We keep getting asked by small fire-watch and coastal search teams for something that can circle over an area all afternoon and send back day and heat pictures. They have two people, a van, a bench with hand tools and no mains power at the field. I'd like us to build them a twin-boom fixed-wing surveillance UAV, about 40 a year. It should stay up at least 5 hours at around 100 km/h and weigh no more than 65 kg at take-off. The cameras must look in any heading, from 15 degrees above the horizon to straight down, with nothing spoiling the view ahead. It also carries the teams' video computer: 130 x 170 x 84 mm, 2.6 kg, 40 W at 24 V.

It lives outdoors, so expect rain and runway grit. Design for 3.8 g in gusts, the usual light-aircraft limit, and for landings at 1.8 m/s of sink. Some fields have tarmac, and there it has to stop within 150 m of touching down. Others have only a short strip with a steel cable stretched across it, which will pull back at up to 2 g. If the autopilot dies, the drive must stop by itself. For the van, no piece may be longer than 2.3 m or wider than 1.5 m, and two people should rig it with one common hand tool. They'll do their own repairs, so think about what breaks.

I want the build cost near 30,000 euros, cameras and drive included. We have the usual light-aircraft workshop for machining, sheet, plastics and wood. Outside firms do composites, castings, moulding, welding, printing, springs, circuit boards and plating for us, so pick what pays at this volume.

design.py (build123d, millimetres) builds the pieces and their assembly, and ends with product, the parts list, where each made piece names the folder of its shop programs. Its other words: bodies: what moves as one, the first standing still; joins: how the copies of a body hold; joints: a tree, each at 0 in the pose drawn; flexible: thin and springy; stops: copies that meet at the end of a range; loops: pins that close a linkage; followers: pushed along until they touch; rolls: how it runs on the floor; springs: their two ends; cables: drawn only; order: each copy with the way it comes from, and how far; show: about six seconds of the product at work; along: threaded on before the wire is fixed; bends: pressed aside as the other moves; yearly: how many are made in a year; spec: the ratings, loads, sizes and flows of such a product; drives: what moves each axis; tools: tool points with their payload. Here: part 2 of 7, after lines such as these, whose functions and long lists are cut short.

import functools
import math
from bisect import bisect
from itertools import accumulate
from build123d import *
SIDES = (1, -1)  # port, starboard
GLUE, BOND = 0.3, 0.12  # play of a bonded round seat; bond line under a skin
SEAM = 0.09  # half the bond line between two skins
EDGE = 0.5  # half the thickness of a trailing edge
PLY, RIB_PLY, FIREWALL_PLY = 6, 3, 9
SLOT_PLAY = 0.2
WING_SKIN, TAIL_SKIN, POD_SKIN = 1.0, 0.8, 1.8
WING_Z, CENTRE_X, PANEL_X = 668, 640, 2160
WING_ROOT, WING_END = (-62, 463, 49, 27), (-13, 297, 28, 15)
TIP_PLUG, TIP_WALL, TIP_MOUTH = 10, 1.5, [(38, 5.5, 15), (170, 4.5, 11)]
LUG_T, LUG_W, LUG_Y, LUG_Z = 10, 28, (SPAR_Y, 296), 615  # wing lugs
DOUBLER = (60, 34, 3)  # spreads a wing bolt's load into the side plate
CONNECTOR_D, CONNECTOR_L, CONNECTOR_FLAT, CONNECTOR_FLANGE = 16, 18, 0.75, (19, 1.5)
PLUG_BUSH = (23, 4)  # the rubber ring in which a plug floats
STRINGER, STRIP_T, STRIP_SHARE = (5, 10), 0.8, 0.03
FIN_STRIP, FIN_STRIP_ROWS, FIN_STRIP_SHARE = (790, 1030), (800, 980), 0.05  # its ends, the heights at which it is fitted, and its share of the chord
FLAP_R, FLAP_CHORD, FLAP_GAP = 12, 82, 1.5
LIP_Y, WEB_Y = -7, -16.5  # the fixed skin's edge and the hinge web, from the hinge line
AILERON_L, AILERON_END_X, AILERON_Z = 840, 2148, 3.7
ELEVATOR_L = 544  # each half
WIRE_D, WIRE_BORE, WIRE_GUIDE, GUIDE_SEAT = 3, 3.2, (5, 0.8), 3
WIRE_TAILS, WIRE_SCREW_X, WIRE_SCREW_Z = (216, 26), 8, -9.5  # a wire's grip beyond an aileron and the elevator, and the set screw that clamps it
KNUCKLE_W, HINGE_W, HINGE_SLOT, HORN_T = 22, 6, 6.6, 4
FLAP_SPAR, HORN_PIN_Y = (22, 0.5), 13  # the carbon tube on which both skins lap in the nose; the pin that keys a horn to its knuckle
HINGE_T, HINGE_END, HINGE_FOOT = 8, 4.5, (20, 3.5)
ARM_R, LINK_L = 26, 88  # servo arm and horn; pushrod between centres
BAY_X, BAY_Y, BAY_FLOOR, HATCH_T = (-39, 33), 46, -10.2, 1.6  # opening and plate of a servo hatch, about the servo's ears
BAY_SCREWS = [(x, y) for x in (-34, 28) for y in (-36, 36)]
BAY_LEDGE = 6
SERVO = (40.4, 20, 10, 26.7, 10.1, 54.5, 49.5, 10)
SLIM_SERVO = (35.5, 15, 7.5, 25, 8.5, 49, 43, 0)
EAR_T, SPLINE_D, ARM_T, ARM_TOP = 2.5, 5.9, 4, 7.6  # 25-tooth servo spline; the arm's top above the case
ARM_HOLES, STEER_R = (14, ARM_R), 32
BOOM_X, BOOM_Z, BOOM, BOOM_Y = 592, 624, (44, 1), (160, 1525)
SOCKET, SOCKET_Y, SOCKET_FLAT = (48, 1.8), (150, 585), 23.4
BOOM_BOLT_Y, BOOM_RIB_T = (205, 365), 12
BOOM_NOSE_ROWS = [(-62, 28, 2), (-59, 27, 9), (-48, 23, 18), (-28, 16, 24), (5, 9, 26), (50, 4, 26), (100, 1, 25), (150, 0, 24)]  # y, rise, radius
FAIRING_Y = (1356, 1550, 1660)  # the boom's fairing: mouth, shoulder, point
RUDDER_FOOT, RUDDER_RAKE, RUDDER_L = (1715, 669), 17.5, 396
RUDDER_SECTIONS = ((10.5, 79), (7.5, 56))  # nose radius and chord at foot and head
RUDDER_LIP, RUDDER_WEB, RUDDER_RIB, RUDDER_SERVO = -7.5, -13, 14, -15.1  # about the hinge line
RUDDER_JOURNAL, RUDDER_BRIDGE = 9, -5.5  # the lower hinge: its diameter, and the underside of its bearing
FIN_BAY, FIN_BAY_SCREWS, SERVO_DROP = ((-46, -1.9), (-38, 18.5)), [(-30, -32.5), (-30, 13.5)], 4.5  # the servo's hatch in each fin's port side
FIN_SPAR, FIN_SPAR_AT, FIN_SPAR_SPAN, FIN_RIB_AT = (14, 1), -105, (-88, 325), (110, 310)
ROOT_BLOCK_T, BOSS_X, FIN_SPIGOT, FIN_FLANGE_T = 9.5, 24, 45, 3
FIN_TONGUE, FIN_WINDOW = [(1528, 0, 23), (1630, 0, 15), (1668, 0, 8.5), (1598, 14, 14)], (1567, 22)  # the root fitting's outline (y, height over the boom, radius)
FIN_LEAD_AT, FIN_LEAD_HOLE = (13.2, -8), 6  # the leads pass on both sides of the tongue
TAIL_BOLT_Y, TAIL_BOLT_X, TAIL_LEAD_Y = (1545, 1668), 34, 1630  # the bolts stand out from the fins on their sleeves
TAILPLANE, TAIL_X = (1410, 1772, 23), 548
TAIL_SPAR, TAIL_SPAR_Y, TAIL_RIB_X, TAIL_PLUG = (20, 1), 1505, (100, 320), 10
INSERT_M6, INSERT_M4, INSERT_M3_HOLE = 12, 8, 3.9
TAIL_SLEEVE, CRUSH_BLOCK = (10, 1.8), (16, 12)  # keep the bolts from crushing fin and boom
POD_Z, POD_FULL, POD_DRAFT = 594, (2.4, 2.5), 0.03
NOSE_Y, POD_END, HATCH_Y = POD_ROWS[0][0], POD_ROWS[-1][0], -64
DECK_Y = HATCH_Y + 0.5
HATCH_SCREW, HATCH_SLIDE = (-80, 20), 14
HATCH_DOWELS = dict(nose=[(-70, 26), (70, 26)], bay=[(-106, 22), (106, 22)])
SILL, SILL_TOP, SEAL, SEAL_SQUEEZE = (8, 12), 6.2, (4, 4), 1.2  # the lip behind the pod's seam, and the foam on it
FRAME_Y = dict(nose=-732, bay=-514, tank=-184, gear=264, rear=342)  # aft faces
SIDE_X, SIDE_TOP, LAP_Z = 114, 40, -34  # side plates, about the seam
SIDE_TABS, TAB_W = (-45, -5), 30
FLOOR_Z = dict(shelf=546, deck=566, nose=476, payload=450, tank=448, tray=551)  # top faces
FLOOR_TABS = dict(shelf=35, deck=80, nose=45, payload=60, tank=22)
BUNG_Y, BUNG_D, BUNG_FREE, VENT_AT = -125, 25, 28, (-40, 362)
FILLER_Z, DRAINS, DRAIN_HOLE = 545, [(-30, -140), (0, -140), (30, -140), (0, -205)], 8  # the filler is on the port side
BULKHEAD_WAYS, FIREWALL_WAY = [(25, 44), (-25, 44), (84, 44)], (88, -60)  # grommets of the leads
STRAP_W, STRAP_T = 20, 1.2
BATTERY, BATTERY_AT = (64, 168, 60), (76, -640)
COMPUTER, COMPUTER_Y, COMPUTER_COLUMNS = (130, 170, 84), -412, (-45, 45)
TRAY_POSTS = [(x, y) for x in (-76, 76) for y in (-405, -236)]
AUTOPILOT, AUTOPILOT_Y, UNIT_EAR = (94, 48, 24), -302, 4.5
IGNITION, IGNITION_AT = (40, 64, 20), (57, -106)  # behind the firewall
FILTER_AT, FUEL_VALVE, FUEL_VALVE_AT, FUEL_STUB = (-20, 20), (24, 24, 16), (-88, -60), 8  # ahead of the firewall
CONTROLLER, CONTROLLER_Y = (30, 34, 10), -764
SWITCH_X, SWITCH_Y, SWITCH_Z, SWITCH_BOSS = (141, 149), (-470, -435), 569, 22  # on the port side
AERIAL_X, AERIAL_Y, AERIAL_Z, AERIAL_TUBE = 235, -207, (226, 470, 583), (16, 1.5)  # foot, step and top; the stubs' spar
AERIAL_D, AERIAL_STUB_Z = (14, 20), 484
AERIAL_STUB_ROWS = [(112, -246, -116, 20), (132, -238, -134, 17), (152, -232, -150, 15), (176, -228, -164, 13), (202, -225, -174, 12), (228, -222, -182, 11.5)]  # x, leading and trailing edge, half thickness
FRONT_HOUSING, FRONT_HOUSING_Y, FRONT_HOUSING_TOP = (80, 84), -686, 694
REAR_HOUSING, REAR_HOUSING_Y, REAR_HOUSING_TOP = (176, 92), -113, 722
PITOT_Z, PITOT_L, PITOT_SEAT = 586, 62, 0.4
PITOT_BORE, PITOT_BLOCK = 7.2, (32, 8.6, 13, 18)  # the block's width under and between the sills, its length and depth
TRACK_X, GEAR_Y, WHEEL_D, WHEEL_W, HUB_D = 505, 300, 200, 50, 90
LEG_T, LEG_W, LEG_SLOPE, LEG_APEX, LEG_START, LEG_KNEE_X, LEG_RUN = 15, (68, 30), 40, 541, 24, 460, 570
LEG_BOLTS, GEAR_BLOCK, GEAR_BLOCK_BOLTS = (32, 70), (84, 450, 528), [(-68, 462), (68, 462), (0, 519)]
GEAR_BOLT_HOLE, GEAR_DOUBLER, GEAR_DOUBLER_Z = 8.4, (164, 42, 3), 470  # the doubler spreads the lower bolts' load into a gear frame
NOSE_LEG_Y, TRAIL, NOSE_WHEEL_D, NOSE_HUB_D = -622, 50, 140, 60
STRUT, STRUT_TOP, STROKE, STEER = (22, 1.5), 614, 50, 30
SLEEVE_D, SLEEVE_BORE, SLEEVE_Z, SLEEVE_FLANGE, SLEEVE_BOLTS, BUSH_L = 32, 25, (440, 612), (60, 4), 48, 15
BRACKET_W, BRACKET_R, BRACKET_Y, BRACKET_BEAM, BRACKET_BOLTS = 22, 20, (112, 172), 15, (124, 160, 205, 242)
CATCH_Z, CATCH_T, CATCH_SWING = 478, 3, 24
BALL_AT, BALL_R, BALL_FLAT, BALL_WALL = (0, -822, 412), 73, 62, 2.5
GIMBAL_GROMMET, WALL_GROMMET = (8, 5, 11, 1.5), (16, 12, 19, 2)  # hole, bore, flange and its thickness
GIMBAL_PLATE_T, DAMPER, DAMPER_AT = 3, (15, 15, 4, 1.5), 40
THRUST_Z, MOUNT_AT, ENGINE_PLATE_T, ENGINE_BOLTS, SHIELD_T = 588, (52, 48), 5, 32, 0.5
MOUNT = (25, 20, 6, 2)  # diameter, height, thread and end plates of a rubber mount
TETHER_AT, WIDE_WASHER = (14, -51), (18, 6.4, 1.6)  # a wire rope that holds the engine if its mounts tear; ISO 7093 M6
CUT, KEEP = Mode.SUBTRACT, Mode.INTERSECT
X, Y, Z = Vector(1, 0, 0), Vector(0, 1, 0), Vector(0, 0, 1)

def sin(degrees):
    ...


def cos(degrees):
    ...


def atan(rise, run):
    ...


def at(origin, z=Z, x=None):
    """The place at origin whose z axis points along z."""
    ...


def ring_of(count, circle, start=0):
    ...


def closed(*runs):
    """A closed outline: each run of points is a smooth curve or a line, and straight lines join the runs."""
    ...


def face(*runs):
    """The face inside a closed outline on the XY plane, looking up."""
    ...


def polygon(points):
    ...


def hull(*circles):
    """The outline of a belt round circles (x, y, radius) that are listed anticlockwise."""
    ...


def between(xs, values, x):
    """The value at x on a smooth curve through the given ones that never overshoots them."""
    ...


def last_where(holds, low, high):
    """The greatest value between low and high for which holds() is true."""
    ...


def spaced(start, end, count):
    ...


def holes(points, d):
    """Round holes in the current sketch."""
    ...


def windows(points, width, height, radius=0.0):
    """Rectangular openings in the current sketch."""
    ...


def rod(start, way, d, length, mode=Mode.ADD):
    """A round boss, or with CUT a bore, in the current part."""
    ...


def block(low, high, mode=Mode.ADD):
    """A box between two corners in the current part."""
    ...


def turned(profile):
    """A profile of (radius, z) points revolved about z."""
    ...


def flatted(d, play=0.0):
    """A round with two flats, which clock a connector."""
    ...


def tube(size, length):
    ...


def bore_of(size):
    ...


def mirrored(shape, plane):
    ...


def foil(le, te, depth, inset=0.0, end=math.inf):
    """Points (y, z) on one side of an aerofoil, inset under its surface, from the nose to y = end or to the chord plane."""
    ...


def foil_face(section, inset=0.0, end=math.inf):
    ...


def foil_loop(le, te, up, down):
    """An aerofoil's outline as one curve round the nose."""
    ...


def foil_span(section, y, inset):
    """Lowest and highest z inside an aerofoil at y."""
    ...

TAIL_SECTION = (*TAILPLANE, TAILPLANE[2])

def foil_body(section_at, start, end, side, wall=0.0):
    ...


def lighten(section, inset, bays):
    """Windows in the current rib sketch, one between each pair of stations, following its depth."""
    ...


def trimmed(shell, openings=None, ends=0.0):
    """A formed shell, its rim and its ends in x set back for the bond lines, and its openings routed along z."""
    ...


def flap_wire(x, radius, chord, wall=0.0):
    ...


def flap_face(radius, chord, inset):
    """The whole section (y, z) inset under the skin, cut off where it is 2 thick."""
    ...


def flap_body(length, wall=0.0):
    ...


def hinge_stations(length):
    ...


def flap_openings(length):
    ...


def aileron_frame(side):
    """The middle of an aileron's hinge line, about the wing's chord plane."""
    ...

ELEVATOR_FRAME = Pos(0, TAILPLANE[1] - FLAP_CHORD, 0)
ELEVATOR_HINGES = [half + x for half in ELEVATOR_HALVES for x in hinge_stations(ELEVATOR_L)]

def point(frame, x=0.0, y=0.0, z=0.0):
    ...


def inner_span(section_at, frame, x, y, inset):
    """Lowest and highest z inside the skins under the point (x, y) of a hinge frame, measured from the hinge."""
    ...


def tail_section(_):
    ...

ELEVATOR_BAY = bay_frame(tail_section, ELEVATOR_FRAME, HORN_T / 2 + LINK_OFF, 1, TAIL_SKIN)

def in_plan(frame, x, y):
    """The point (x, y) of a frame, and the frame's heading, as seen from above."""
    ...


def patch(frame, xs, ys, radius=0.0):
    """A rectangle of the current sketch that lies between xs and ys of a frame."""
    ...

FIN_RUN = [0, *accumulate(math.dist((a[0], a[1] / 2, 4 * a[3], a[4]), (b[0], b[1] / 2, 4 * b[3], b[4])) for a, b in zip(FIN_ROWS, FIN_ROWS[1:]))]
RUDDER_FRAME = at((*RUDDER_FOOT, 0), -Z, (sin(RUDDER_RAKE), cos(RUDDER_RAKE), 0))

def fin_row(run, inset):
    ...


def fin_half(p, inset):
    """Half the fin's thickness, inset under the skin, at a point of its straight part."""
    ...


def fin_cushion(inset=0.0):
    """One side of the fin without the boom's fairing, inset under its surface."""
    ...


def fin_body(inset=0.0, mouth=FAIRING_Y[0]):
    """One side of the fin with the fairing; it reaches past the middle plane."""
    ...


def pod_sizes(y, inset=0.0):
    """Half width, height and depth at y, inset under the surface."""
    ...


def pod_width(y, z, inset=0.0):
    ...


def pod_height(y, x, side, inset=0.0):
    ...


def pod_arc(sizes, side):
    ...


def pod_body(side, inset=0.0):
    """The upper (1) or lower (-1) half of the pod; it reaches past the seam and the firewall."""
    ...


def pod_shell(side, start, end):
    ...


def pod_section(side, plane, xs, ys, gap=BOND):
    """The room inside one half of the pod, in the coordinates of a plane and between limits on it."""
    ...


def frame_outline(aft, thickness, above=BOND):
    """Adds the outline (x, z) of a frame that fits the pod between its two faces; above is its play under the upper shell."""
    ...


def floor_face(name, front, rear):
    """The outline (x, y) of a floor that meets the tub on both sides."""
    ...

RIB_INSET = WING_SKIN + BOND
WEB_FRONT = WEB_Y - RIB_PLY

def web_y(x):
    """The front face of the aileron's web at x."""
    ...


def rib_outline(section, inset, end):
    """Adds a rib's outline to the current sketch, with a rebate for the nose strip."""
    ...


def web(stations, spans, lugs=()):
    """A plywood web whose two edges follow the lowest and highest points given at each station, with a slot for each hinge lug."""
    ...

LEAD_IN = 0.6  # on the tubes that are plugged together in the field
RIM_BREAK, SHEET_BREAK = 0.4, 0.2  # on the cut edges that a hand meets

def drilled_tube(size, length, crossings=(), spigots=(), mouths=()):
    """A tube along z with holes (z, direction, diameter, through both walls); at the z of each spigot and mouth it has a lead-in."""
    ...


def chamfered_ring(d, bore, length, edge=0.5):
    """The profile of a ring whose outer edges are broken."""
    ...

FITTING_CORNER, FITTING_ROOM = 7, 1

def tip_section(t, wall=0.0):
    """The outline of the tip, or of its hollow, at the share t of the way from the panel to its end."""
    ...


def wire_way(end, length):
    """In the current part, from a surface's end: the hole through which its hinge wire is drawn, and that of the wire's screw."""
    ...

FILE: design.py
@functools.cache
def make_port_wing_tip():
    plug_end, joint, hinge_end = web_y(PANEL_X) - 2, Plane.YZ.offset(PANEL_X), aileron_frame(1) * Pos(AILERON_L / 2, 0, 0)
    with BuildPart() as tip:
        add(Solid.make_loft([tip_section(t) for t in spaced(-0.04, 1, 27)]))
        with BuildSketch(Plane.XY.offset(-40)):
            patch(Pos(PANEL_X, 0), (-30, 0), (-50, 400))
            with Locations(in_plan(aileron_frame(1), AILERON_L / 2 + FLAP_GAP + 20, LIP_Y + 0.5 + 60)):
                Rectangle(40, 120, mode=CUT)
        extrude(amount=100, mode=CUT)
        extrude(joint * foil_face(WING_END, RIB_INSET, plug_end), amount=TIP_PLUG, dir=-X)
        extrude(joint.offset(4) * hull(*TIP_MOUTH), amount=TIP_PLUG + 5, dir=-X, mode=CUT)
        with BuildPart(mode=CUT):
            add(Solid.make_loft([tip_section(t, TIP_WALL) for t in spaced(0.004, 0.8, 21)], ruled=True))
            rod(hinge_end.position, hinge_end.x_axis.direction, WIRE_BORE + 2 * TIP_WALL, WIRE_TAILS[0] + 15, CUT)
        wire_way(hinge_end, WIRE_TAILS[0] + 15)
    return tip.part


def make_starboard_wing_tip():
    return mirrored(make_port_wing_tip(), Plane.YZ)


# ---------------------------------------------------------------- ailerons, elevator and their servo bays

def make_aileron_skin():
    return trimmed(flap_body(AILERON_L, TAIL_SKIN), flap_openings(AILERON_L), SEAM)


def make_elevator_skin():
    return trimmed(flap_body(ELEVATOR_L, TAIL_SKIN), flap_openings(ELEVATOR_L), SEAM)


@functools.cache
def make_knuckle_rib():
    with BuildPart() as rib:
        extrude(Plane.YZ * flap_face(FLAP_R, FLAP_CHORD, TAIL_SKIN + BOND), amount=KNUCKLE_W / 2, both=True)
        for side in SIDES:
            extrude(Plane.YZ.offset(side) * hull((24, 0, 5.5), (50, 0, 2)), amount=side * KNUCKLE_W, mode=CUT)
        block((-HINGE_SLOT / 2, -FLAP_R, -FLAP_R), (HINGE_SLOT / 2, 6.5, FLAP_R), CUT)
        for y in (0, HORN_PIN_Y):
            rod((-KNUCKLE_W, y, 0), X, WIRE_BORE, 2 * KNUCKLE_W, CUT)
        for side in SIDES:
            rod(X * side * KNUCKLE_W / 2, -side * X, WIRE_GUIDE[0] + SLOT_PLAY, GUIDE_SEAT, CUT)
    return rib.part


def make_control_horn():
    """Drawn as (y, z): a plate of the surface's section with a horn below."""
    with BuildPart() as horn:
        with BuildSketch():
            add(flap_face(FLAP_R, FLAP_CHORD, 0))
            add(hull((1.5, -4, 7), (0, -ARM_R, 5)))
            holes([(0, 0), (0, -ARM_R), (HORN_PIN_Y, 0)], WIRE_BORE)
        extrude(amount=HORN_T)
    return horn.part


def make_hinge_lug():
    """Its tang is bonded in a slot of the web, and its foot on the web's face."""
    with BuildPart() as lug:
        with BuildSketch():
            patch(Location(), (-HINGE_W / 2, HINGE_W / 2), (WEB_FRONT, HINGE_END))
            patch(Location(), (-HINGE_FOOT[0] / 2, HINGE_FOOT[0] / 2), (WEB_Y, WEB_Y + HINGE_FOOT[1]))
        extrude(amount=HINGE_T)
        rod((-HINGE_W / 2, 0, HINGE_T / 2), X, WIRE_BORE, HINGE_W, CUT)
    return lug.part


AILERON_WIRE_L, ELEVATOR_WIRE_L = AILERON_L + HORN_T + WIRE_TAILS[0], 2 * (ELEVATOR_L + WIRE_TAILS[1]) + HORN_T
GUIDE_START = KNUCKLE_W / 2 - GUIDE_SEAT + 0.25  # from the middle of a knuckle


def guide_length(length):
    """Of the tube that leads the wire from one knuckle to the next."""
    return hinge_stations(length)[1] - hinge_stations(length)[0] - 2 * GUIDE_START


def flap_spar_length(length):
    return hinge_stations(length)[1] - hinge_stations(length)[0] - KNUCKLE_W - 1


def flap_spar(length):
    return tube(FLAP_SPAR, flap_spar_length(length))


def make_aileron_wire_guide():
    return tube(WIRE_GUIDE, guide_length(AILERON_L))


def make_elevator_wire_guide():
    return tube(WIRE_GUIDE, guide_length(ELEVATOR_L))


def wire(length):
    return turned(chamfered_ring(WIRE_D, 0, length))


def make_aileron_hinge_wire():
    return wire(AILERON_WIRE_L)


def make_elevator_hinge_wire():
    return wire(ELEVATOR_WIRE_L)


def ear_holes(servo):
    length, _, _, _, near, _, along, across = servo
    return sorted({(near - length / 2 + u * along / 2, v * across / 2) for u in SIDES for v in SIDES})


def servo_window(place):
    """The window and pilot holes for a standard servo in the current sketch."""
    with Locations(place):
        windows([(SERVO[4] - SERVO[0] / 2, 0)], SERVO[0] + 0.5, SERVO[1] + 0.5)
        holes(ear_holes(SERVO), 2.1)


def make_servo_frame():
    with BuildPart() as frame:
        with BuildSketch():
            patch(Location(), (BAY_X[0] - BAY_LEDGE, BAY_X[1] + BAY_LEDGE), (-BAY_Y - BAY_LEDGE, BAY_Y + BAY_LEDGE), 6)
            windows([(sum(BAY_X) / 2, 0)], BAY_X[1] - BAY_X[0] - 20, 63, 2)
            windows([(-2.5, 0)], 18, 2 * BAY_Y - 6, 2)
            holes(BAY_SCREWS, INSERT_M3_HOLE)
        extrude(amount=PLY)
    return frame.part


def make_servo_hatch():
    length, width, _, _, near = SERVO[:5]
    with BuildPart() as hatch:
        with BuildSketch(Plane.XY.offset(BAY_FLOOR)):
            patch(Location(), (BAY_X[0] + 0.6, BAY_X[1] - 0.6), (0.6 - BAY_Y, BAY_Y - 0.6), 5)
            windows([(SERVO[2] + ARM_TOP - ARM_T / 2, 0)], ARM_T + 2, 28, 2)
            holes(BAY_SCREWS, 3.2)
        extrude(amount=-HATCH_T)
        for start in (near + 0.3, near - length - 10.3):
            block((-10, start, BAY_FLOOR), (0, start + 10, width / 2))
        for y, z in ear_holes(SERVO):
            rod((0, y, z), -X, 2.3, 10, CUT)
    return hatch.part


# ---------------------------------------------------------------- booms: tubes along z, their top toward Y

SOCKET_HOLES = [(y - SOCKET_Y[0], Y, 6.6, True) for y in BOOM_BOLT_Y]
BOOM_HOLES = [(y - BOOM_Y[0], Y, 6.6, True) for y in BOOM_BOLT_Y]
SOCKET_SEAT_L = BOOM_BOLT_Y[1] + 22 - SOCKET_Y[0]


def make_boom_socket():
    with BuildPart() as socket:
        add(drilled_tube(SOCKET, SOCKET_Y[1] - SOCKET_Y[0], SOCKET_HOLES, mouths=[SOCKET_Y[1] - SOCKET_Y[0]]))
        chamfer(socket.edges().filter_by(GeomType.CIRCLE).group_by(SortBy.RADIUS)[-1], RIM_BREAK)
        block((-10, SOCKET_FLAT, 0), (10, SOCKET[0], SOCKET_SEAT_L), CUT)
    return socket.part


def boom_tube():
    """Its ends are eased and its bolt holes drilled through the socket on assembly."""
    return drilled_tube(BOOM, BOOM_Y[1] - BOOM_Y[0], BOOM_HOLES, spigots=(0, BOOM_Y[1] - BOOM_Y[0]))


def make_boom_bulkhead():
    with BuildPart() as bulkhead:
        with BuildSketch():
            Circle((bore_of(BOOM) - GLUE) / 2)
            add(flatted(PLUG_BUSH[0], SLOT_PLAY), mode=CUT)
        extrude(amount=PLY)
    return bulkhead.part


CRUSH_R = (bore_of(BOOM) - SLOT_PLAY) / 2


def make_crush_block():
    """Bonded across the boom from a setting rod, and pinned through the bolt's hole while it cures; the leads pass on both sides."""
    with BuildPart() as pillar:
        with BuildSketch():
            Circle(CRUSH_R)
            Rectangle(CRUSH_BLOCK[0], BOOM[0], mode=KEEP)
        extrude(amount=CRUSH_BLOCK[1])
        rod((0, CRUSH_R, CRUSH_BLOCK[1] / 2), -Y, 6.6, BOOM[0], CUT)
    return pillar.part


def make_boom_nose():
    """Fairs the socket into the wing's underside, and holds the socket of the tail's leads."""
    runs = [math.sqrt(row[0] - BOOM_NOSE_ROWS[0][0] + 0.3) for row in BOOM_NOSE_ROWS]
    rows = [[between(runs, column, run) for column in zip(*BOOM_NOSE_ROWS)] for run in spaced(runs[0], runs[-1], 21)]
    ring = lambda y, rise, r: Face(Wire.make_circle(r, Plane((0, y, rise), x_dir=-Z, z_dir=Y)))
    with BuildPart() as nose:
        loft([ring(*row) for row in rows])
        loft([ring(min(y, SOCKET_Y[0] - 3), rise, r - 2) for y, rise, r in rows[7:]], mode=CUT)
        extrude(Plane.YZ * Pos(0, WING_Z - BOOM_Z - BOND) * foil_face(WING_ROOT), amount=40, both=True, mode=CUT)
        rod(Y * SOCKET_Y[0], Y, bore_of(SOCKET) - GLUE, BOOM_Y[0] - SOCKET_Y[0])
        extrude(Plane.XZ.offset(-BOOM_Y[0]) * flatted(CONNECTOR_D, SLOT_PLAY), amount=CONNECTOR_L, dir=-Y, mode=CUT)
    return nose.part


# ---------------------------------------------------------------- fins and rudders

FIN_INSET, SOCKET_BOSS = TAIL_SKIN + BOND, CONNECTOR_D + 5


def fin_bay(margin):
    """The outline of the servo's hatch, grown by that margin, in the current sketch."""
    patch(RUDDER_FRAME, *[(low - margin, high + margin) for low, high in FIN_BAY], 2.1 + margin)


def fin_openings(lead=False, hatch=False):
    with BuildSketch() as openings:
        patch(RUDDER_FRAME, (-FLAP_GAP, RUDDER_L + FLAP_GAP), (RUDDER_LIP, RUDDER_SECTIONS[0][1] + 12), 2.5)
        with Locations(*[(y, BOOM_Z) for y in TAIL_BOLT_Y]):
            Circle(TAIL_SLEEVE[0] / 2 + 0.6)
        if hatch:
            fin_bay(0.4)
            patch(RUDDER_FRAME, (-10, 10), (RUDDER_LIP, FIN_BAY[1][1] + 0.4))
        if lead:
            with Locations((TAIL_LEAD_Y, BOOM_Z)):
                Circle(SOCKET_BOSS / 2 + 0.6)
    return openings.sketch


@functools.cache
def fin_shell():
    with BuildPart() as shell:
        add(fin_body())
        block((BOOM_Y[0], 0, SEAM / 2), (2 * BOOM_Y[1], 2 * BOOM_Z, BOOM[0]), KEEP)
        add(fin_body(TAIL_SKIN, FAIRING_Y[0] - 5), mode=CUT)
    return shell.part


def make_fin_port_skin():
    return trimmed(fin_shell(), fin_openings(hatch=True))


def make_fin_starboard_skin():
    return mirrored(trimmed(fin_shell(), fin_openings()), Plane.XY)


def make_fin_lead_skin():
    """The inner skin of the port fin, which passes the elevator's lead."""
    return mirrored(trimmed(fin_shell(), fin_openings(lead=True)), Plane.XY)


def fin_span(along, aft):
    half = min(fin_half(point(RUDDER_FRAME, u, v), FIN_INSET) for u in along for v in aft)
    return -half, half


def fin_rib(station):
    faces = (station, station + RIB_PLY)
    nose = max(last_where(lambda v: point(lap_frame("fin").inverse() * RUDDER_FRAME, u, v).Z > -BOND, -260, FIN_SPAR_AT) for u in faces)
    stations = [nose + (RUDDER_WEB - RIB_PLY - 0.1 - nose) * u ** 1.5 for u in spaced(0, 1, 9)]
    with BuildPart() as rib:
        add(web(stations, [fin_span(faces, [v]) for v in stations]))
        with BuildSketch():
            with Locations((FIN_SPAR_AT, 0)):
                Circle((FIN_SPAR[0] + GLUE) / 2)
            add(hull(*[(v, 0, fin_span(faces, [v])[1] - 6) for v in (FIN_SPAR_AT + 26, RUDDER_WEB - 20)]))
        extrude(amount=RIB_PLY, mode=CUT)
    return rib.part


def make_fin_lower_rib():
    return fin_rib(FIN_RIB_AT[0])


def make_fin_upper_rib():
    return fin_rib(FIN_RIB_AT[1])


def make_fin_web():
    stations = spaced(0, RUDDER_L + FLAP_GAP, 6)
    return web(stations, [fin_span([u], [RUDDER_WEB]) for u in stations])


def fin_spar():
    return tube(FIN_SPAR, FIN_SPAR_SPAN[1] - FIN_SPAR_SPAN[0])


def fitted_in_fin(profile):
    """A slab of that profile, thinned where the skins come closer."""
    with BuildPart() as slab:
        extrude(profile, amount=ROOT_BLOCK_T, dir=Z)
        add(fin_cushion(FIN_INSET), mode=KEEP)
        mirror(about=Plane.XY)
    return slab.part


HINGE_WAY = RUDDER_FRAME.x_axis.direction
FIN_DUCT_Z, FIN_DUCT_Y = BOOM_Z + FIN_LEAD_AT[1], RUDDER_FOOT[0] - 20
SLIM_HALF, FIN_SCREW_SEAT, POCKET_PLAY = SLIM_SERVO[1] / 2, 9.6, 0.15
SLIM_CASE = (SLIM_SERVO[4] - SLIM_SERVO[0], SLIM_SERVO[4])  # its two ends, aft of the hinge line
SLIM_EARS = [sum(SLIM_CASE) / 2 - s * SLIM_SERVO[5] / 2 for s in SIDES]


FIN_SPIGOT_D, FIN_SPIGOT_BORE, FIN_FLANGE_Y = bore_of(BOOM) - GLUE, bore_of(BOOM) - 4, BOOM_Y[1] + FIN_FLANGE_T
FIN_FITTING_HOLES = [(y, TAIL_SLEEVE[0] + SLOT_PLAY) for y in TAIL_BOLT_Y] + [FIN_WINDOW, (TAIL_LEAD_Y, SOCKET_BOSS + SLOT_PLAY)]
FIN_SPAR_FOOT = point(RUDDER_FRAME, FIN_SPAR_SPAN[0], FIN_SPAR_AT)


def fin_tongue(play=0.0):
    return hull(*[(y, BOOM_Z + z, r + play) for y, z, r in FIN_TONGUE])


def make_fin_root_fitting():
    """Plugs into the boom, and carries the fin's spar and the tailplane's bolts."""
    mouth = Vector(BOOM_Y[1], BOOM_Z, 0)
    with BuildPart() as fitting:
        with BuildSketch():
            add(fin_tongue())
            windows([(FIN_FLANGE_Y - BOOM[0] / 2, BOOM_Z)], BOOM[0], 2 * BOOM[0])
            for y, d in FIN_FITTING_HOLES:
                holes([(y, BOOM_Z)], d)
        extrude(amount=ROOT_BLOCK_T, both=True)
        rod(mouth, X, BOOM[0], FIN_FLANGE_T)
        rod(mouth, -X, FIN_SPIGOT_D, FIN_SPIGOT)
        chamfer(fitting.edges().sort_by(Axis.X)[0], LEAD_IN)
        rod(mouth, -X, FIN_SPIGOT_BORE, FIN_SPIGOT, CUT)
        rod(FIN_SPAR_FOOT, HINGE_WAY, FIN_SPAR[0] + GLUE, BOOM[0], CUT)
        for side in SIDES:
            rod((mouth.X, FIN_DUCT_Z, side * FIN_LEAD_AT[0]), X, FIN_LEAD_HOLE, FIN_FLANGE_T, CUT)
    return fitting.part


def make_tail_socket_boss():
    """Holds the socket of the elevator's lead in the port fitting."""
    with BuildPart() as boss:
        with BuildSketch():
            Circle(SOCKET_BOSS / 2)
            add(flatted(CONNECTOR_D, SLOT_PLAY), mode=CUT)
        extrude(amount=BOSS_X)
    return boss.part


@functools.cache
def make_fin_block():
    """Bonded on the root fitting and between the skins: the rudder servo's cradle, with the nylon bearing of the lower hinge."""
    floor, top = RUDDER_SERVO - SLIM_SERVO[3] - 8, -FLAP_GAP - 0.7
    with BuildSketch() as profile:
        patch(RUDDER_FRAME, (floor - 8, top), (FIN_BAY[1][0] - 6, FIN_BAY[1][1] + 6))
        patch(RUDDER_FRAME, (RUDDER_SERVO - 4, top), (FIN_BAY[1][1], 55))
        add(fin_tongue(BOND), mode=CUT)
    with BuildPart() as root:
        add(fitted_in_fin(profile.sketch))
        with BuildSketch(Plane.XY.offset(-SLIM_HALF)):
            patch(RUDDER_FRAME, (floor, RUDDER_BRIDGE), (SLIM_CASE[0] - POCKET_PLAY, SLIM_CASE[1] + POCKET_PLAY))
        extrude(amount=BOSS_X, mode=CUT)
        with BuildSketch(Plane.XY.offset(0.7 - SLIM_HALF)):
            patch(RUDDER_FRAME, (RUDDER_SERVO - SERVO_DROP - 0.4, RUDDER_SERVO + EAR_T), (SLIM_EARS[0] - 0.4, SLIM_EARS[1] + 0.4))
        extrude(amount=BOSS_X, mode=CUT)
        with BuildSketch(Plane.XY.offset(SLIM_HALF - 2 * POCKET_PLAY)):
            fin_bay(0.4)
        extrude(amount=BOSS_X, mode=CUT)
        for u, v in FIN_BAY_SCREWS:
            rod(point(RUDDER_FRAME, u, v, -SLIM_HALF), -Z, 2.3, 10, CUT)
        rod(RUDDER_FRAME.position, -HINGE_WAY, RUDDER_JOURNAL + SLOT_PLAY, 1 - RUDDER_BRIDGE, CUT)
        rod((FIN_DUCT_Y, BOOM_Z - 14, 0), Y, 9, 26, CUT)  # way of the servo's lead
    return root.part


def make_fin_hatch():
    """Clamps the rudder servo, and its two tongues hold it up; without it the servo drops off the rudder's spline and comes out."""
    with BuildPart() as hatch:
        with BuildSketch(Plane.XY.offset(SLIM_HALF)):
            fin_bay(0)
        extrude(amount=BOSS_X)
        add(fin_cushion(), mode=KEEP)
        with BuildSketch(Plane.XY.offset(SLIM_HALF)):
            for ends in ((SLIM_EARS[0], SLIM_CASE[0] - 0.4), (SLIM_CASE[1] + 0.4, SLIM_EARS[1])):
                patch(RUDDER_FRAME, (RUDDER_SERVO - SERVO_DROP, RUDDER_SERVO), ends, 1)
        extrude(amount=2 - SLIM_SERVO[1])
        for u, v in FIN_BAY_SCREWS:
            rod(point(RUDDER_FRAME, u, v), Z, 3.2, BOSS_X, CUT)
            rod(point(RUDDER_FRAME, u, v, -FIN_SCREW_SEAT), Z, 6.2, BOSS_X, CUT)
    return hatch.part


def make_tail_bolt_sleeve():
    return tube(TAIL_SLEEVE, BOSS_X + TAIL_BOLT_X)


def make_fin_head_block():
    with BuildSketch() as profile:
        patch(RUDDER_FRAME, (RUDDER_L + FLAP_GAP + 0.1, RUDDER_L + 10), (-36, 30))
    with BuildPart() as head:
        add(fitted_in_fin(profile.sketch))
        rod(point(RUDDER_FRAME, RUDDER_L), HINGE_WAY, WIRE_BORE, 12, CUT)
    return head.part


def rudder_section(x):
    return [a + (b - a) * x / RUDDER_L for a, b in zip(*RUDDER_SECTIONS)]


def rudder_body(start, end, wall=0.0):
    return Solid.make_loft([flap_wire(x, *rudder_section(x), wall) for x in (start, end)], ruled=True)


def fin_nose(height, under):
    """Points round the fin's nose at that height, so far under the bond line; they run straight from one of the strip's rows to the other."""
    def row(z):
        _, le, te, half, _ = fin_row(last_where(lambda s: fin_row(s, 0)[0] < z, 0, FIN_RUN[-1]), 0)
        return [Vector(x, z, t) for x, t in foil(le + 0.2 * under, te, half, FIN_INSET + under - EDGE + BOND, le + FIN_STRIP_SHARE * (te - le))]
    share = (height - FIN_STRIP_ROWS[0]) / (FIN_STRIP_ROWS[1] - FIN_STRIP_ROWS[0])
    side = [a + (b - a) * share + X * EDGE for a, b in zip(*map(row, FIN_STRIP_ROWS))]
    return side[::-1] + [Vector(p.X, p.Y, -p.Z) for p in side[1:]]


def rudder_nose(x, under):
    r = rudder_section(x)[0] - FIN_INSET - under
    reach = math.degrees(math.acos(0.3 * (r + under) / r))
    return [Vector(x, -r * cos(a), r * sin(a)) for a in spaced(reach, -reach, 13)]


LAPS = dict(fin=(fin_nose, *FIN_STRIP), rudder=(rudder_nose, RUDDER_RIB + 1, RUDDER_L - RUDDER_RIB - 1))  # section and ends of the strips behind their leading seams
LAP_RUN_OUT = 40


@functools.cache
def lap_ends(name):
    nose, *ends = LAPS[name]
    return [(points[0] + points[-1]) / 2 for points in (nose(u, 0) for u in ends)]


def lap_frame(name):
    """The plane of a strip's two edges, looking forward, at the middle of its length."""
    first, last = lap_ends(name)
    return at((first + last) / 2, (last - first).cross(Z) * (-1 if name == "fin" else 1), last - first)


def lap_loft(name, wall=0.0):
    """A strip of that wall, or the body in its outer face, carried on past both ends."""
    nose, start, end = LAPS[name]
    outline = lambda u: closed(nose(u, 0), nose(u, wall)[::-1]) if wall else closed(nose(u, 0))
    return Solid.make_loft([lap_frame(name).inverse() * outline(u) for u in (start - LAP_RUN_OUT, end + LAP_RUN_OUT)], ruled=True)


@functools.cache
def lap_strip(name):
    with BuildPart() as strip:
        add(lap_loft(name, STRIP_T))
        Box(math.dist(*lap_ends(name)), 100, 100, mode=KEEP)
    return strip.part


def make_fin_nose_strip():
    return lap_strip("fin")


def make_rudder_nose_strip():
    return lap_strip("rudder")


def make_rudder_starboard_skin():
    return trimmed(rudder_body(0, RUDDER_L, TAIL_SKIN))


def make_rudder_port_skin():
    return mirrored(make_rudder_starboard_skin(), Plane.XY)


def make_rudder_foot_rib():
    """The servo's arm lies in its pocket, and turns it."""
    with BuildPart() as rib:
        extrude(Plane.YZ * flap_face(*rudder_section(RUDDER_RIB), FIN_INSET), amount=RUDDER_RIB)
        extrude(Plane.YZ * hull((0, 0, 5.1), (ARM_HOLES[0], 0, 4.1)), amount=ARM_T, mode=CUT)
    return rib.part


def make_rudder_head_rib():
    with BuildPart() as rib:
        extrude(Plane.YZ * flap_face(*rudder_section(RUDDER_L), FIN_INSET), amount=-RUDDER_RIB)
        rod((0, 0, 0), -X, WIRE_D + 0.1, 8, CUT)
    return rib.part


# ---------------------------------------------------------------- tailplane: z = 0 at the booms' height

TAIL_WEB_Y = TAILPLANE[1] - FLAP_CHORD + WEB_FRONT
TAIL_LIP_Y = TAILPLANE[1] - FLAP_CHORD + LIP_Y


def tailplane_shell(surface):
    with BuildPart() as skin:
        add(foil_body(tail_section, -TAIL_X, TAIL_X, surface, TAIL_SKIN))
        split(bisect_by=Plane.XZ.offset(-TAIL_LIP_Y))
    return skin.part


def make_tailplane_upper_skin():
    return trimmed(tailplane_shell(1))


def tailplane_openings():
    with BuildSketch() as openings:
        patch(ELEVATOR_FRAME, (-5, 5), (WEB_Y + 0.5, 5), 2.5)
        patch(ELEVATOR_BAY * Pos(0, 0, BAY_FLOOR - HATCH_T / 2), BAY_X, (-BAY_Y, BAY_Y), 5)
    return openings.sketch


def make_tailplane_lower_skin():
    return trimmed(tailplane_shell(-1), tailplane_openings())


def make_tailplane_rib():
    with BuildPart() as rib:
        with BuildSketch():
            rib_outline(TAIL_SECTION, FIN_INSET, TAIL_WEB_Y - 0.1)
            holes([(TAIL_SPAR_Y, 0)], TAIL_SPAR[0] + GLUE)
            lighten(TAIL_SECTION, FIN_INSET, [(TAILPLANE[0] + 24, TAIL_SPAR_Y - 19), (TAIL_SPAR_Y + 19, TAIL_WEB_Y - 14)])
        extrude(amount=RIB_PLY)
    return rib.part


def make_tailplane_web():
    span = inner_span(tail_section, ELEVATOR_FRAME, 0, WEB_Y, FIN_INSET)
    return web([0.5 - TAIL_X, TAIL_X - 0.5], [span, span], ELEVATOR_HINGES)


def tailplane_spar():
    return tube(TAIL_SPAR, 2 * TAIL_X)

@functools.cache
def make_port_tailplane_root():
    """Closes the tailplane's end, fairs it into the fin, and takes the two bolts."""
    plane, seat, hinge_end = Plane.YZ.offset(TAIL_X), BOOM_X - BOSS_X, ELEVATOR_FRAME * Pos(ELEVATOR_L + HORN_T / 2, 0, 0)
    with BuildPart() as root:
        extrude(plane * foil_face(TAIL_SECTION), amount=BOOM_X - TAIL_X - 1)
        extrude(plane.offset(2) * foil_face(TAIL_SECTION, 1.6, TAILPLANE[1] - 30), amount=BOOM_X - TAIL_X, mode=CUT)
        add(Pos(BOOM_X, 0, -BOOM_Z) * Plane.YZ.location * fin_body(-0.6).mirror(Plane.XY), mode=CUT)
        extrude(plane * foil_face(TAIL_SECTION, FIN_INSET, TAIL_WEB_Y - 0.5), amount=-TAIL_PLUG)
        extrude(plane * foil_face(TAIL_SECTION, FIN_INSET + 1.6, TAIL_WEB_Y - 2.1), amount=-TAIL_PLUG, mode=CUT)
        rod((TAIL_X, TAIL_SPAR_Y, 0), -X, TAIL_SPAR[0] + 5, TAIL_PLUG)
        rod((TAIL_X, TAIL_SPAR_Y, 0), -X, TAIL_SPAR[0] + GLUE, TAIL_PLUG, CUT)
        for y in TAIL_BOLT_Y:
            rod((seat, y, 0), -X, 15, seat - TAIL_X - 1)
            rod((seat, y, 0), -X, 7, INSERT_M6 + 3, CUT)
        rod((seat, TAIL_LEAD_Y, 0), -X, PLUG_BUSH[0] + 5, seat - TAIL_X - 1)
        extrude(Plane.YZ.offset(seat) * (Pos(TAIL_LEAD_Y, 0) * flatted(PLUG_BUSH[0], SLOT_PLAY)), amount=seat - TAIL_X + 1, dir=-X, mode=CUT)
        block((TAIL_X + 1, hinge_end.position.Y - 5, WIRE_SCREW_Z), (TAIL_X + 12, hinge_end.position.Y + 5, 4))
        wire_way(hinge_end, WIRE_TAILS[1])
    return root.part


def make_starboard_tailplane_root():
    return mirrored(make_port_tailplane_root(), Plane.YZ)


# ---------------------------------------------------------------- pod shells

LEG_EXIT_X = last_where(lambda x: LEG_APEX - x * math.tan(math.radians(LEG_SLOPE)) - POD_Z > pod_height(GEAR_Y, x, -1, POD_SKIN / 2), 50, 130)
CATCH_Y = POD_END - FIREWALL_PLY - SERVO[2] - ARM_TOP  # the catch's aft face


def on_belly(x, y):
    """A point of the tub, and the way into it."""
    under = lambda u, v: Vector(u, v, pod_height(v, u, -1))
    return under(x, y), (under(x + 1, y) - under(x - 1, y)).cross(under(x, y + 1) - under(x, y - 1)).normalized()


def on_flank(y, z):
    """A point of the tub's port side, and the way into it."""
    side = lambda u, v: Vector(pod_width(u, v), u, v)
    return side(y, z), (side(y, z + 1) - side(y, z - 1)).cross(side(y + 1, z) - side(y - 1, z)).normalized()


def key_height(bolt, x):
    """Where the axis of a main leg's bolt crosses x, about the seam."""
    return LEG_APEX - POD_Z + (x * cos(LEG_SLOPE) - LEG_START / cos(LEG_SLOPE) - bolt) / sin(LEG_SLOPE)


BUNG_PIPES, BUNG_TOP = ring_of(3, 14, 180), 16  # feed, filler and vent
VENT_PLACE, FILLER_PLACE = on_belly(*VENT_AT), on_flank(BUNG_Y + BUNG_PIPES[1][1], FILLER_Z - POD_Z)
KEY_SLOT, KEY_HOLE, KEY_HOLE_X = (14, 30), 28, 140  # a straight key reaches the legs' bolts under the wing; the holes also air the fuel bay
TUB_HOLES = [(VENT_PLACE[0] - VENT_PLACE[1] * 2, VENT_PLACE[1], 6.2, 8),
             *[((s * 160, AERIAL_Y, AERIAL_STUB_Z - POD_Z), -s * X, AERIAL_TUBE[0] + 0.6, 60) for s in SIDES],
             *[((160, y, SWITCH_Z - POD_Z), -X, SWITCH_BOSS, 30) for y in SWITCH_Y],
             (FILLER_PLACE[0] - FILLER_PLACE[1] * 2, FILLER_PLACE[1], 12.5, 10),
             *[((s * 160, GEAR_Y, round(key_height(LEG_BOLTS[1], KEY_HOLE_X))), -s * X, KEY_HOLE, 40) for s in SIDES],
             ((0, NOSE_Y - 5, PITOT_Z - POD_Z), Y, PITOT_BORE, 20)]  # start, way, diameter, depth
DECK_HOLES = [((s * 160, y, LUG_Z - POD_Z), -s * X, d, 40) for s in SIDES for y, d in zip(LUG_Y, (14, KEY_HOLE))]


def hatch_screw(side):
    """The point of the hatch under a screw's head, and the way out of it."""
    y, z = HATCH_SCREW
    lean = atan(pod_width(y, z - 1) - pod_width(y, z + 1), 2)
    return Vector(side * pod_width(y, z), y, z), Vector(side * cos(lean), 0, sin(lean))


HATCH_HOLES = [(p + out * 2, -out, 4.5, 8) for p, out in map(hatch_screw, SIDES)]


def drilled(shell, bores):
    with BuildPart() as part:
        add(shell)
        for start, way, d, depth in bores:
            rod(start, way, d, depth, CUT)
    return part.part


def tub_openings():
    with BuildSketch() as openings:
        with Locations(BALL_AT[:2]):
            Circle(BALL_R + 3)
        with Locations((0, NOSE_LEG_Y)):
            Circle(STRUT[0] / 2 + 1.5)
        patch(Location(), (-BRACKET_W / 2 - 1, BRACKET_W / 2 + 1), (BRACKET_Y[0] - 2, BRACKET_Y[1] + 2), 3.5)
        patch(Pos(0, CATCH_Y), (-16, 54), (-CATCH_T - 2.5, 2.5), 3.5)
        for side in SIDES:
            patch(Pos(side * LEG_EXIT_X, GEAR_Y), (-10, 10), (-LEG_W[0] / 2 - 1.5, LEG_W[0] / 2 + 1.5), 3.5)
        with Locations(*DRAINS):
            Circle(DRAIN_HOLE / 2)
    return openings.sketch


def make_pitot_block():
    """Bonded into the tub's nose, it holds the probe's spigot over its whole length."""
    width, tongue, length, depth = PITOT_BLOCK
    with BuildPart() as seat:
        block((-width / 2, NOSE_Y, -depth), (width / 2, NOSE_Y + length, SILL_TOP - SILL[1] - BOND))
        block((-tongue / 2, NOSE_Y, -depth), (tongue / 2, NOSE_Y + length, -FITTING_ROOM))
        add(pod_body(-1, POD_SKIN + BOND), mode=KEEP)
        rod((0, NOSE_Y, PITOT_Z - POD_Z), Y, PITOT_BORE, length, CUT)
    return seat.part


def make_pod_tub():
    """Of polyester, which spilt petrol does not craze; it drains under the tank."""
    return drilled(trimmed(pod_shell(-1, NOSE_Y - 1, POD_END), tub_openings()), TUB_HOLES)


def deck_openings():
    """The saddle: the deck ends just under the wing."""
    under = lambda y: WING_Z - POD_Z + foil_span(WING_ROOT, max(y, WING_ROOT[0] + 3), 0)[0] - 1.5
    side = [(pod_width(y, under(y)), y) for y in (HATCH_Y + 3, -52, -36, -12, 20, 58, 100, 144, 188, 232, 274, 314, 348)]
    rear = [(x, last_where(lambda y: pod_height(y, x, 1) > under(y), 300, POD_END)) for x in (88, 62, 32, 0)]
    half = side + rear
    with BuildSketch() as saddle:
        add(face([(side[0][0] - 6, HATCH_Y - 8)], half + [(-x, y) for x, y in half[-2::-1]], [(6 - side[0][0], HATCH_Y - 8)]))
    return saddle.sketch


def make_pod_deck():
    return drilled(trimmed(pod_shell(1, DECK_Y, POD_END), deck_openings()), DECK_HOLES)


def hatch_openings():
    with BuildSketch() as openings:
        with BuildLine():
            arc = ThreePointArc((-100, HATCH_Y), (0, HATCH_Y + 13), (100, HATCH_Y))  # round the wing's nose
            Polyline(arc @ 1, (165, HATCH_Y), (165, HATCH_Y + 40), (-165, HATCH_Y + 40), (-165, HATCH_Y), arc @ 0)
        make_face()
        with Locations((0, FRONT_HOUSING_Y), (0, REAR_HOUSING_Y)):
            Circle(6)
    return openings.sketch


def make_pod_hatch():
    return drilled(trimmed(pod_shell(1, NOSE_Y - 1, HATCH_Y + 20), hatch_openings()), HATCH_HOLES)


def rim_band(z, width, first_x, end, out=0.0):
    """Adds a band along the inside of the pod's port side at height z to the current sketch."""
    room = Pos(out, -out / 2) * pod_section(1, Plane.XY.offset(z), (-200, 200), (NOSE_Y - 1, end))
    add(room)
    add(Pos(-width, width) * room, mode=CUT)
    windows([(first_x - 200, 0)], 400, -4 * NOSE_Y)


def make_pod_sill():
    """Bonded behind the tub's rim: the deck is bonded to it, and the hatch closes over it."""
    with BuildPart() as sill:
        with BuildSketch():
            rim_band(SILL_TOP, SILL[0], 4.5, FRAME_Y["gear"] - PLY)
        extrude(amount=SILL[1])
    return sill.part


def make_hatch_seal():
    with BuildPart() as seal:
        with BuildSketch():
            rim_band(SILL_TOP + SEAL[1], SEAL[0], 0, HATCH_Y, SEAL_SQUEEZE)
        extrude(amount=SEAL[1])
    return seal.part


def make_bulkhead_seal():
    """Closes the fuel bay's bulkhead against the hatch, and its laps above the side plates."""
    arch = lambda inset: face(pod_arc(pod_sizes(FRAME_Y["tank"], inset), 1))
    with BuildPart() as seal:
        with BuildSketch():
            add(arch(POD_SKIN - SEAL_SQUEEZE))
            with BuildSketch(mode=CUT):
                add(arch(2 * SEAL[0]))
                windows([(s * (SIDE_X + 24), SIDE_TOP + 30) for s in SIDES], 60, 60)
            windows([(0, 0)], 400, 2 * (SILL_TOP + SEAL[1]))
        extrude(amount=SEAL[1])
    return seal.part


def make_switch_panel():
    """Bonded into the tub; both levers stand 26 outside it."""
    z = SWITCH_Z - POD_Z
    with BuildPart() as panel:
        block((SWITCH_X[0], SWITCH_Y[0] - 20, z - 15), (SWITCH_X[1] + 2, SWITCH_Y[1] + 20, z + 15))
        add(pod_body(-1, POD_SKIN + BOND), mode=KEEP)
        for y in SWITCH_Y:
            rod((SWITCH_X[0], y, z), X, SWITCH_BOSS - 2 * SLOT_PLAY, SWITCH_X[1] - SWITCH_X[0])
            rod((SWITCH_X[0], y, z), X, 12.3, SWITCH_X[1] - SWITCH_X[0], CUT)
    return panel.part


def make_hatch_lug():
    """Bonded to a side plate; its insert takes a hatch screw."""
    y, z = HATCH_SCREW
    p, out = hatch_screw(1)
    with BuildPart() as lug:
        rim = [(pod_width(y, v, POD_SKIN + 0.3), v) for v in spaced(z - 10, z + 10, 5)]
        extrude(Plane.XZ * face(rim, [(SIDE_X + PLY, z + 10), (SIDE_X + PLY, z - 10)]), amount=8, both=True)
        rod(p - Y * y, -out, 5, INSERT_M4 + 7, CUT)
    return lug.part


def housing(size, y, top, corner, crown):
    """An aerial's cover, bonded on the hatch; its top is crowned across the pod."""
    with BuildPart() as cover:
        with BuildSketch(Plane.XY.offset(top - POD_Z + 5)):
            with Locations((0, y)):
                RectangleRounded(*size, corner)
        extrude(amount=-70)
        rod((0, y - size[1], top - POD_Z - crown), Y, 2 * crown, 2 * size[1], KEEP)
        fillet(cover.faces().sort_by(Axis.Z)[-1].edges(), min(corner - 2, 8))
        with BuildSketch(Plane.XY.offset(housing_ceiling(size, top, crown) - POD_Z)):
            with Locations((0, y)):
                RectangleRounded(size[0] - 6, size[1] - 6, corner - 2)
        extrude(amount=-70, mode=CUT)
        add(Pos(0, 0, BOND) * pod_body(1), mode=CUT)
    return cover.part


def housing_ceiling(size, top, crown):
    return top - 3 - crown + math.sqrt(crown ** 2 - (size[0] / 2) ** 2)


FRONT_CROWN, REAR_CROWN = 400, 380


def make_front_aerial_housing():
    return housing(FRONT_HOUSING, FRONT_HOUSING_Y, FRONT_HOUSING_TOP, 5, FRONT_CROWN)


def make_rear_aerial_housing():
    return housing(REAR_HOUSING, REAR_HOUSING_Y, REAR_HOUSING_TOP, 40, REAR_CROWN)


AERIAL_HALF = AERIAL_X - AERIAL_D[1] / 2
AERIAL_TUBE_HOLES = [(AERIAL_HALF, Y, 10, False), *[(AERIAL_HALF + s * (AERIAL_HALF - 10), -Y, 3.4, False) for s in SIDES]]


def make_aerial_tube():
    return drilled_tube(AERIAL_TUBE, 2 * AERIAL_HALF, AERIAL_TUBE_HOLES)


@functools.cache
def make_port_aerial_stub():
    """Fairs an aerial's spar into the pod's lower corner."""
    section = lambda x, le, te, half: Pos(x, 0, AERIAL_STUB_Z - POD_Z) * Plane.YZ.location * foil_loop(le, te, half, half)
    spar = Vector(AERIAL_X, AERIAL_Y, AERIAL_STUB_Z - POD_Z)
    with BuildPart() as stub:
        add(Solid.make_loft([section(*row) for row in AERIAL_STUB_ROWS]))
        add(Pos(BOND, 0, 0) * pod_body(-1), mode=CUT)
        split(bisect_by=Plane.YZ.offset(AERIAL_HALF - BOND), keep=Keep.BOTTOM)
        rod(spar, -X, AERIAL_TUBE[0] + GLUE, AERIAL_X, CUT)
        rod((AERIAL_HALF - AERIAL_SCREW, spar.Y, spar.Z), -Z, 7, AERIAL_TUBE[0], CUT)
    return stub.part


def make_starboard_aerial_stub():
    return mirrored(make_port_aerial_stub(), Plane.YZ)


# ---------------------------------------------------------------- pod frame: plywood, tabbed and lapped

def floor_slots(*names):
    for name in names:
        windows([(s * FLOOR_TABS[name], FLOOR_Z[name] - PLY / 2 - POD_Z) for s in SIDES], TAB_W + SLOT_PLAY, PLY + SLOT_PLAY)


def side_slots(play=SLOT_PLAY):
    windows([(s * (SIDE_X + PLY / 2), sum(SIDE_TABS) / 2) for s in SIDES], PLY + play, SIDE_TABS[1] - SIDE_TABS[0] + SLOT_PLAY)


def side_laps():
    """Notches the current frame for the side plates."""
    windows([(s * (SIDE_X + PLY / 2), LAP_Z + 100) for s in SIDES], PLY + SLOT_PLAY, 200)


def sill_notches(aft):
    """Notches the current frame for the sills and their seals."""
    inner = pod_width(aft - PLY - SILL[0], SILL_TOP, POD_SKIN) - SILL[0] - 1
    windows([(s * (inner + 20), SILL_TOP + (SEAL[1] - SILL[1]) / 2) for s in SIDES], 40, SILL[1] + SEAL[1] + SLOT_PLAY)


def opening(half_width, low, high, radius=14):
    """A window in the current frame between two heights above the runway."""
    windows([(0, (low + high) / 2 - POD_Z)], 2 * half_width, high - low, radius)


def make_nose_frame():
    """Closed below the shelf, against the spray that enters round the camera ball."""
    with BuildPart() as frame:
        with BuildSketch():
            frame_outline(FRAME_Y["nose"], PLY, 1)
            floor_slots("shelf", "deck", "nose")
            sill_notches(FRAME_Y["nose"])
            opening(52, 594, 646)
            holes(HATCH_DOWELS["nose"], 6.3)
        extrude(amount=PLY)
    return frame.part


def make_bay_frame():
    with BuildPart() as frame:
        with BuildSketch():
            frame_outline(FRAME_Y["bay"], PLY, 1)
            floor_slots("deck", "nose", "payload")
            side_slots()
            opening(92, 490, 548)
            opening(92, 576, 646, 24)
            sill_notches(FRAME_Y["bay"])
            holes(HATCH_DOWELS["bay"], 6.3)
        extrude(amount=PLY)
    return frame.part


def make_tank_frame():
    """The bulkhead between the fuel bay and the electrics."""
    with BuildPart() as frame:
        with BuildSketch():
            frame_outline(FRAME_Y["tank"], PLY, 1)
            side_laps()
            floor_slots("payload", "tank")
            sill_notches(FRAME_Y["tank"])
            holes(BULKHEAD_WAYS, WALL_GROMMET[0])
        extrude(amount=PLY)
    return frame.part


def gear_frame(aft, floors):
    with BuildPart() as frame:
        with BuildSketch():
            frame_outline(aft, PLY)
            windows([(0, SIDE_TOP + 50)], 400, 100)
            side_laps()
            floor_slots(*floors)
            opening(88, 548, 612)
            holes([(x, z - POD_Z) for x, z in GEAR_BLOCK_BOLTS], GEAR_BOLT_HOLE)
        extrude(amount=PLY)
    return frame.part


def make_front_gear_frame():
    return gear_frame(FRAME_Y["gear"], ["tank"])


def make_rear_gear_frame():
    return gear_frame(FRAME_Y["rear"], [])


def make_gear_frame_doubler():
    """Bonded on a gear frame under the two bolts that take most of a landing on one wheel."""
    with BuildPart() as doubler:
        with BuildSketch():
            RectangleRounded(*GEAR_DOUBLER[:2], 12)
            holes([(x, z - GEAR_DOUBLER_Z) for x, z in GEAR_BLOCK_BOLTS[:2]], GEAR_BOLT_HOLE)
        extrude(amount=GEAR_DOUBLER[2])
    return doubler.part


MOUNTS = [(u * MOUNT_AT[0], v * MOUNT_AT[1]) for u in SIDES for v in SIDES]
TETHER_HOLES = [(s * TETHER_AT[0], TETHER_AT[1]) for s in SIDES]


def unit_screws(size, place=(0, 0)):
    return [(place[0], place[1] + s * (size[1] / 2 + UNIT_EAR)) for s in SIDES]


def screws_abreast(size, place):
    return [(place[0] + y, place[1]) for _, y in unit_screws(size)]


def about_seam(points):
    """Points about the thrust line, as the firewall has them."""
    return [(x, z + THRUST_Z - POD_Z) for x, z in points]


def make_firewall():
    with BuildPart() as wall:
        with BuildSketch():
            frame_outline(POD_END, FIREWALL_PLY)
            side_slots(2 * SLOT_PLAY)
            holes(about_seam(MOUNTS), TAIL_SLEEVE[0] + SLOT_PLAY)
            holes(about_seam(TETHER_HOLES), 3)
            holes([FIREWALL_WAY], WALL_GROMMET[0])
            holes([FUEL_VALVE_AT], FUEL_STUB + SLOT_PLAY)
            holes(screws_abreast(IGNITION, IGNITION_AT) + screws_abreast(FUEL_VALVE, FUEL_VALVE_AT) + [FILTER_AT], 2.1)
            servo_window(Pos(0, CATCH_Z - POD_Z))
        extrude(amount=FIREWALL_PLY)
    return wall.part


def make_firewall_sleeve():
    """Takes a mount bolt's preload off the plywood."""
    return tube(TAIL_SLEEVE, FIREWALL_PLY)


def open_edges(side):
    """The outline and openings of a face, without the small holes that screws and cords fill."""
    return [wire for wire in side.wires() if wire.length > 20]


def make_heat_shield():
    """Keeps the engine's heat, oil and fuel off the firewall."""
    upper, lower = (pod_arc(pod_sizes(POD_END, POD_SKIN + FITTING_ROOM), side) for side in SIDES)
    with BuildPart() as shield:
        with BuildSketch():
            add(face(upper, lower[::-1]))
            windows([(x, z + THRUST_Z - POD_Z + 20) for x, z in MOUNTS if z > 0], MOUNT[0] + 2, MOUNT[0] + 42, 12)
            holes([(x, z + THRUST_Z - POD_Z) for x, z in MOUNTS if z < 0], MOUNT[0] + 2)
            holes([FIREWALL_WAY], WALL_GROMMET[2] + 1)
            holes([FUEL_VALVE_AT], FUEL_STUB + 0.5)
            holes(about_seam(TETHER_HOLES) + screws_abreast(IGNITION, IGNITION_AT), 3.4)
            windows([(SERVO[4] - SERVO[0] / 2, CATCH_Z - POD_Z)], SERVO[0] + 4, SERVO[1] + 4, 2)
        extrude(amount=SHIELD_T)
        aft = shield.faces().sort_by(Axis.Z)[0]
        chamfer([edge for wire in open_edges(aft) for edge in wire.edges()], SHEET_BREAK)
    return shield.part


HATCH_FORMER_Y = {name: FRAME_Y[name] - PLY - 0.5 for name in HATCH_DOWELS}


def hatch_former(name, half_width, high):
    """Bonded in the hatch; its two dowels slide into the frame of that name."""
    with BuildPart() as former:
        with BuildSketch():
            frame_outline(HATCH_FORMER_Y[name], PLY)
            windows([(0, SILL_TOP + SEAL[1] + 1 - 150)], 400, 300)
            opening(half_width, 560, high, 20)
            holes(HATCH_DOWELS[name], 6.1)
        extrude(amount=PLY)
    return former.part


def make_hatch_former():
    return hatch_former("nose", 52, 640)


def make_hatch_middle_former():
    return hatch_former("bay", 92, 648)


def make_side_plate():
    front, rear, outer = FRAME_Y["bay"], POD_END - FIREWALL_PLY, SIDE_X + PLY
    laps = [FRAME_Y[name] - PLY / 2 for name in ("tank", "gear", "rear")]
    with BuildPart() as plate:
        with BuildSketch():
            add(pod_section(-1, Plane.YZ.offset(outer), (front, rear), (-200, 0)))
            add(polygon([(front, 0), (rear, 0), (rear, SIDE_TOP - 16), (FRAME_Y["rear"] + 8, SIDE_TOP), (front, SIDE_TOP)]))
            patch(Location(), (front - PLY, rear + FIREWALL_PLY), SIDE_TABS)
            windows([(y, LAP_Z - 100) for y in laps], PLY + SLOT_PLAY, 200)
            windows([(-315, -42)], 170, 104, 22)
            windows([(-75, -52), (150, -52)], 180, 90, 22)
            holes([(y, LUG_Z - POD_Z) for y in LUG_Y], 6.6)
            holes([(AERIAL_Y, AERIAL_STUB_Z - POD_Z)], AERIAL_TUBE[0] + GLUE)
            windows([(sum(SWITCH_Y) / 2, SWITCH_Z - POD_Z)], 72, 24, 4)
            windows([(GEAR_Y, key_height(bolt, SIDE_X + PLY / 2)) for bolt in LEG_BOLTS], *KEY_SLOT, 6)
        extrude(amount=PLY)
    return plate.part


def make_wing_bolt_doubler():
    with BuildPart() as doubler:
        with BuildSketch():
            RectangleRounded(*DOUBLER[:2], 6)
            holes([(0, 0)], 6.6)
        extrude(amount=DOUBLER[2])
    return doubler.part


def tabs(name, *ends):
    """Tabs of the current floor: each end is its y and the way it points."""
    with Locations(*[(s * FLOOR_TABS[name], y + way * (PLY / 2 - 1)) for s in SIDES for y, way in ends]):
        Rectangle(TAB_W, PLY + 2)


def floor_between(name, front, rear):
    front, rear = FRAME_Y[front], FRAME_Y[rear] - PLY
    add(floor_face(name, front, rear))
    tabs(name, (front, -1), (rear, 1))


DAMPERS = [(u * DAMPER_AT, v * DAMPER_AT) for u in SIDES for v in SIDES]


def make_gimbal_shelf():
    rear = FRAME_Y["nose"] - PLY
    with BuildPart() as shelf:
        with BuildSketch():
            add(floor_face("shelf", BALL_AT[1] - 62, rear))
            tabs("shelf", (rear, 1))
            holes([BALL_AT[:2]], 44)
            holes([(x, BALL_AT[1] + y) for x, y in DAMPERS], 4.5)
            holes([(y, CONTROLLER_Y) for _, y in unit_screws(CONTROLLER)], INSERT_M3_HOLE)
        extrude(amount=PLY)
    return shelf.part


def make_nose_deck():
    with BuildPart() as deck:
        with BuildSketch():
            floor_between("deck", "nose", "bay")
            holes([(0, NOSE_LEG_Y)], SLEEVE_D + SLOT_PLAY)
            holes([(x, NOSE_LEG_Y + y) for x, y in ring_of(4, SLEEVE_BOLTS, 45)], 4.5)
            servo_window(Location((0, NOSE_LEG_Y - LINK_L), -90))
            windows([(s * BATTERY_AT[0] + u * (BATTERY[0] / 2 + 1.5), BATTERY_AT[1]) for s in SIDES for u in SIDES], 4.5, STRAP_W + 2)
            windows([(0, -560)], 64, 44, 14)
        extrude(amount=PLY)
    return deck.part


def make_nose_floor():
    with BuildPart() as floor:
        with BuildSketch():
            floor_between("nose", "nose", "bay")
            holes([(0, NOSE_LEG_Y)], SLEEVE_D + SLOT_PLAY)
            windows([(0, NOSE_LEG_Y + s * 66) for s in SIDES], 100, 44, 14)
        extrude(amount=PLY)
    return floor.part


COMPUTER_SCREWS = [p for x in COMPUTER_COLUMNS for p in unit_screws(COMPUTER, (x, 0))]


def make_payload_floor():
    with BuildPart() as floor:
        with BuildSketch():
            floor_between("payload", "bay", "tank")
            holes(TRAY_POSTS, 4.5)
            holes([(x, COMPUTER_Y + y) for x, y in COMPUTER_SCREWS], INSERT_M3_HOLE)
            windows([(0, COMPUTER_Y)], 90, 130, 20)
            windows([(0, -256)], 110, 84, 20)
        extrude(amount=PLY)
    return floor.part


TANK_FLOOR_X = 78
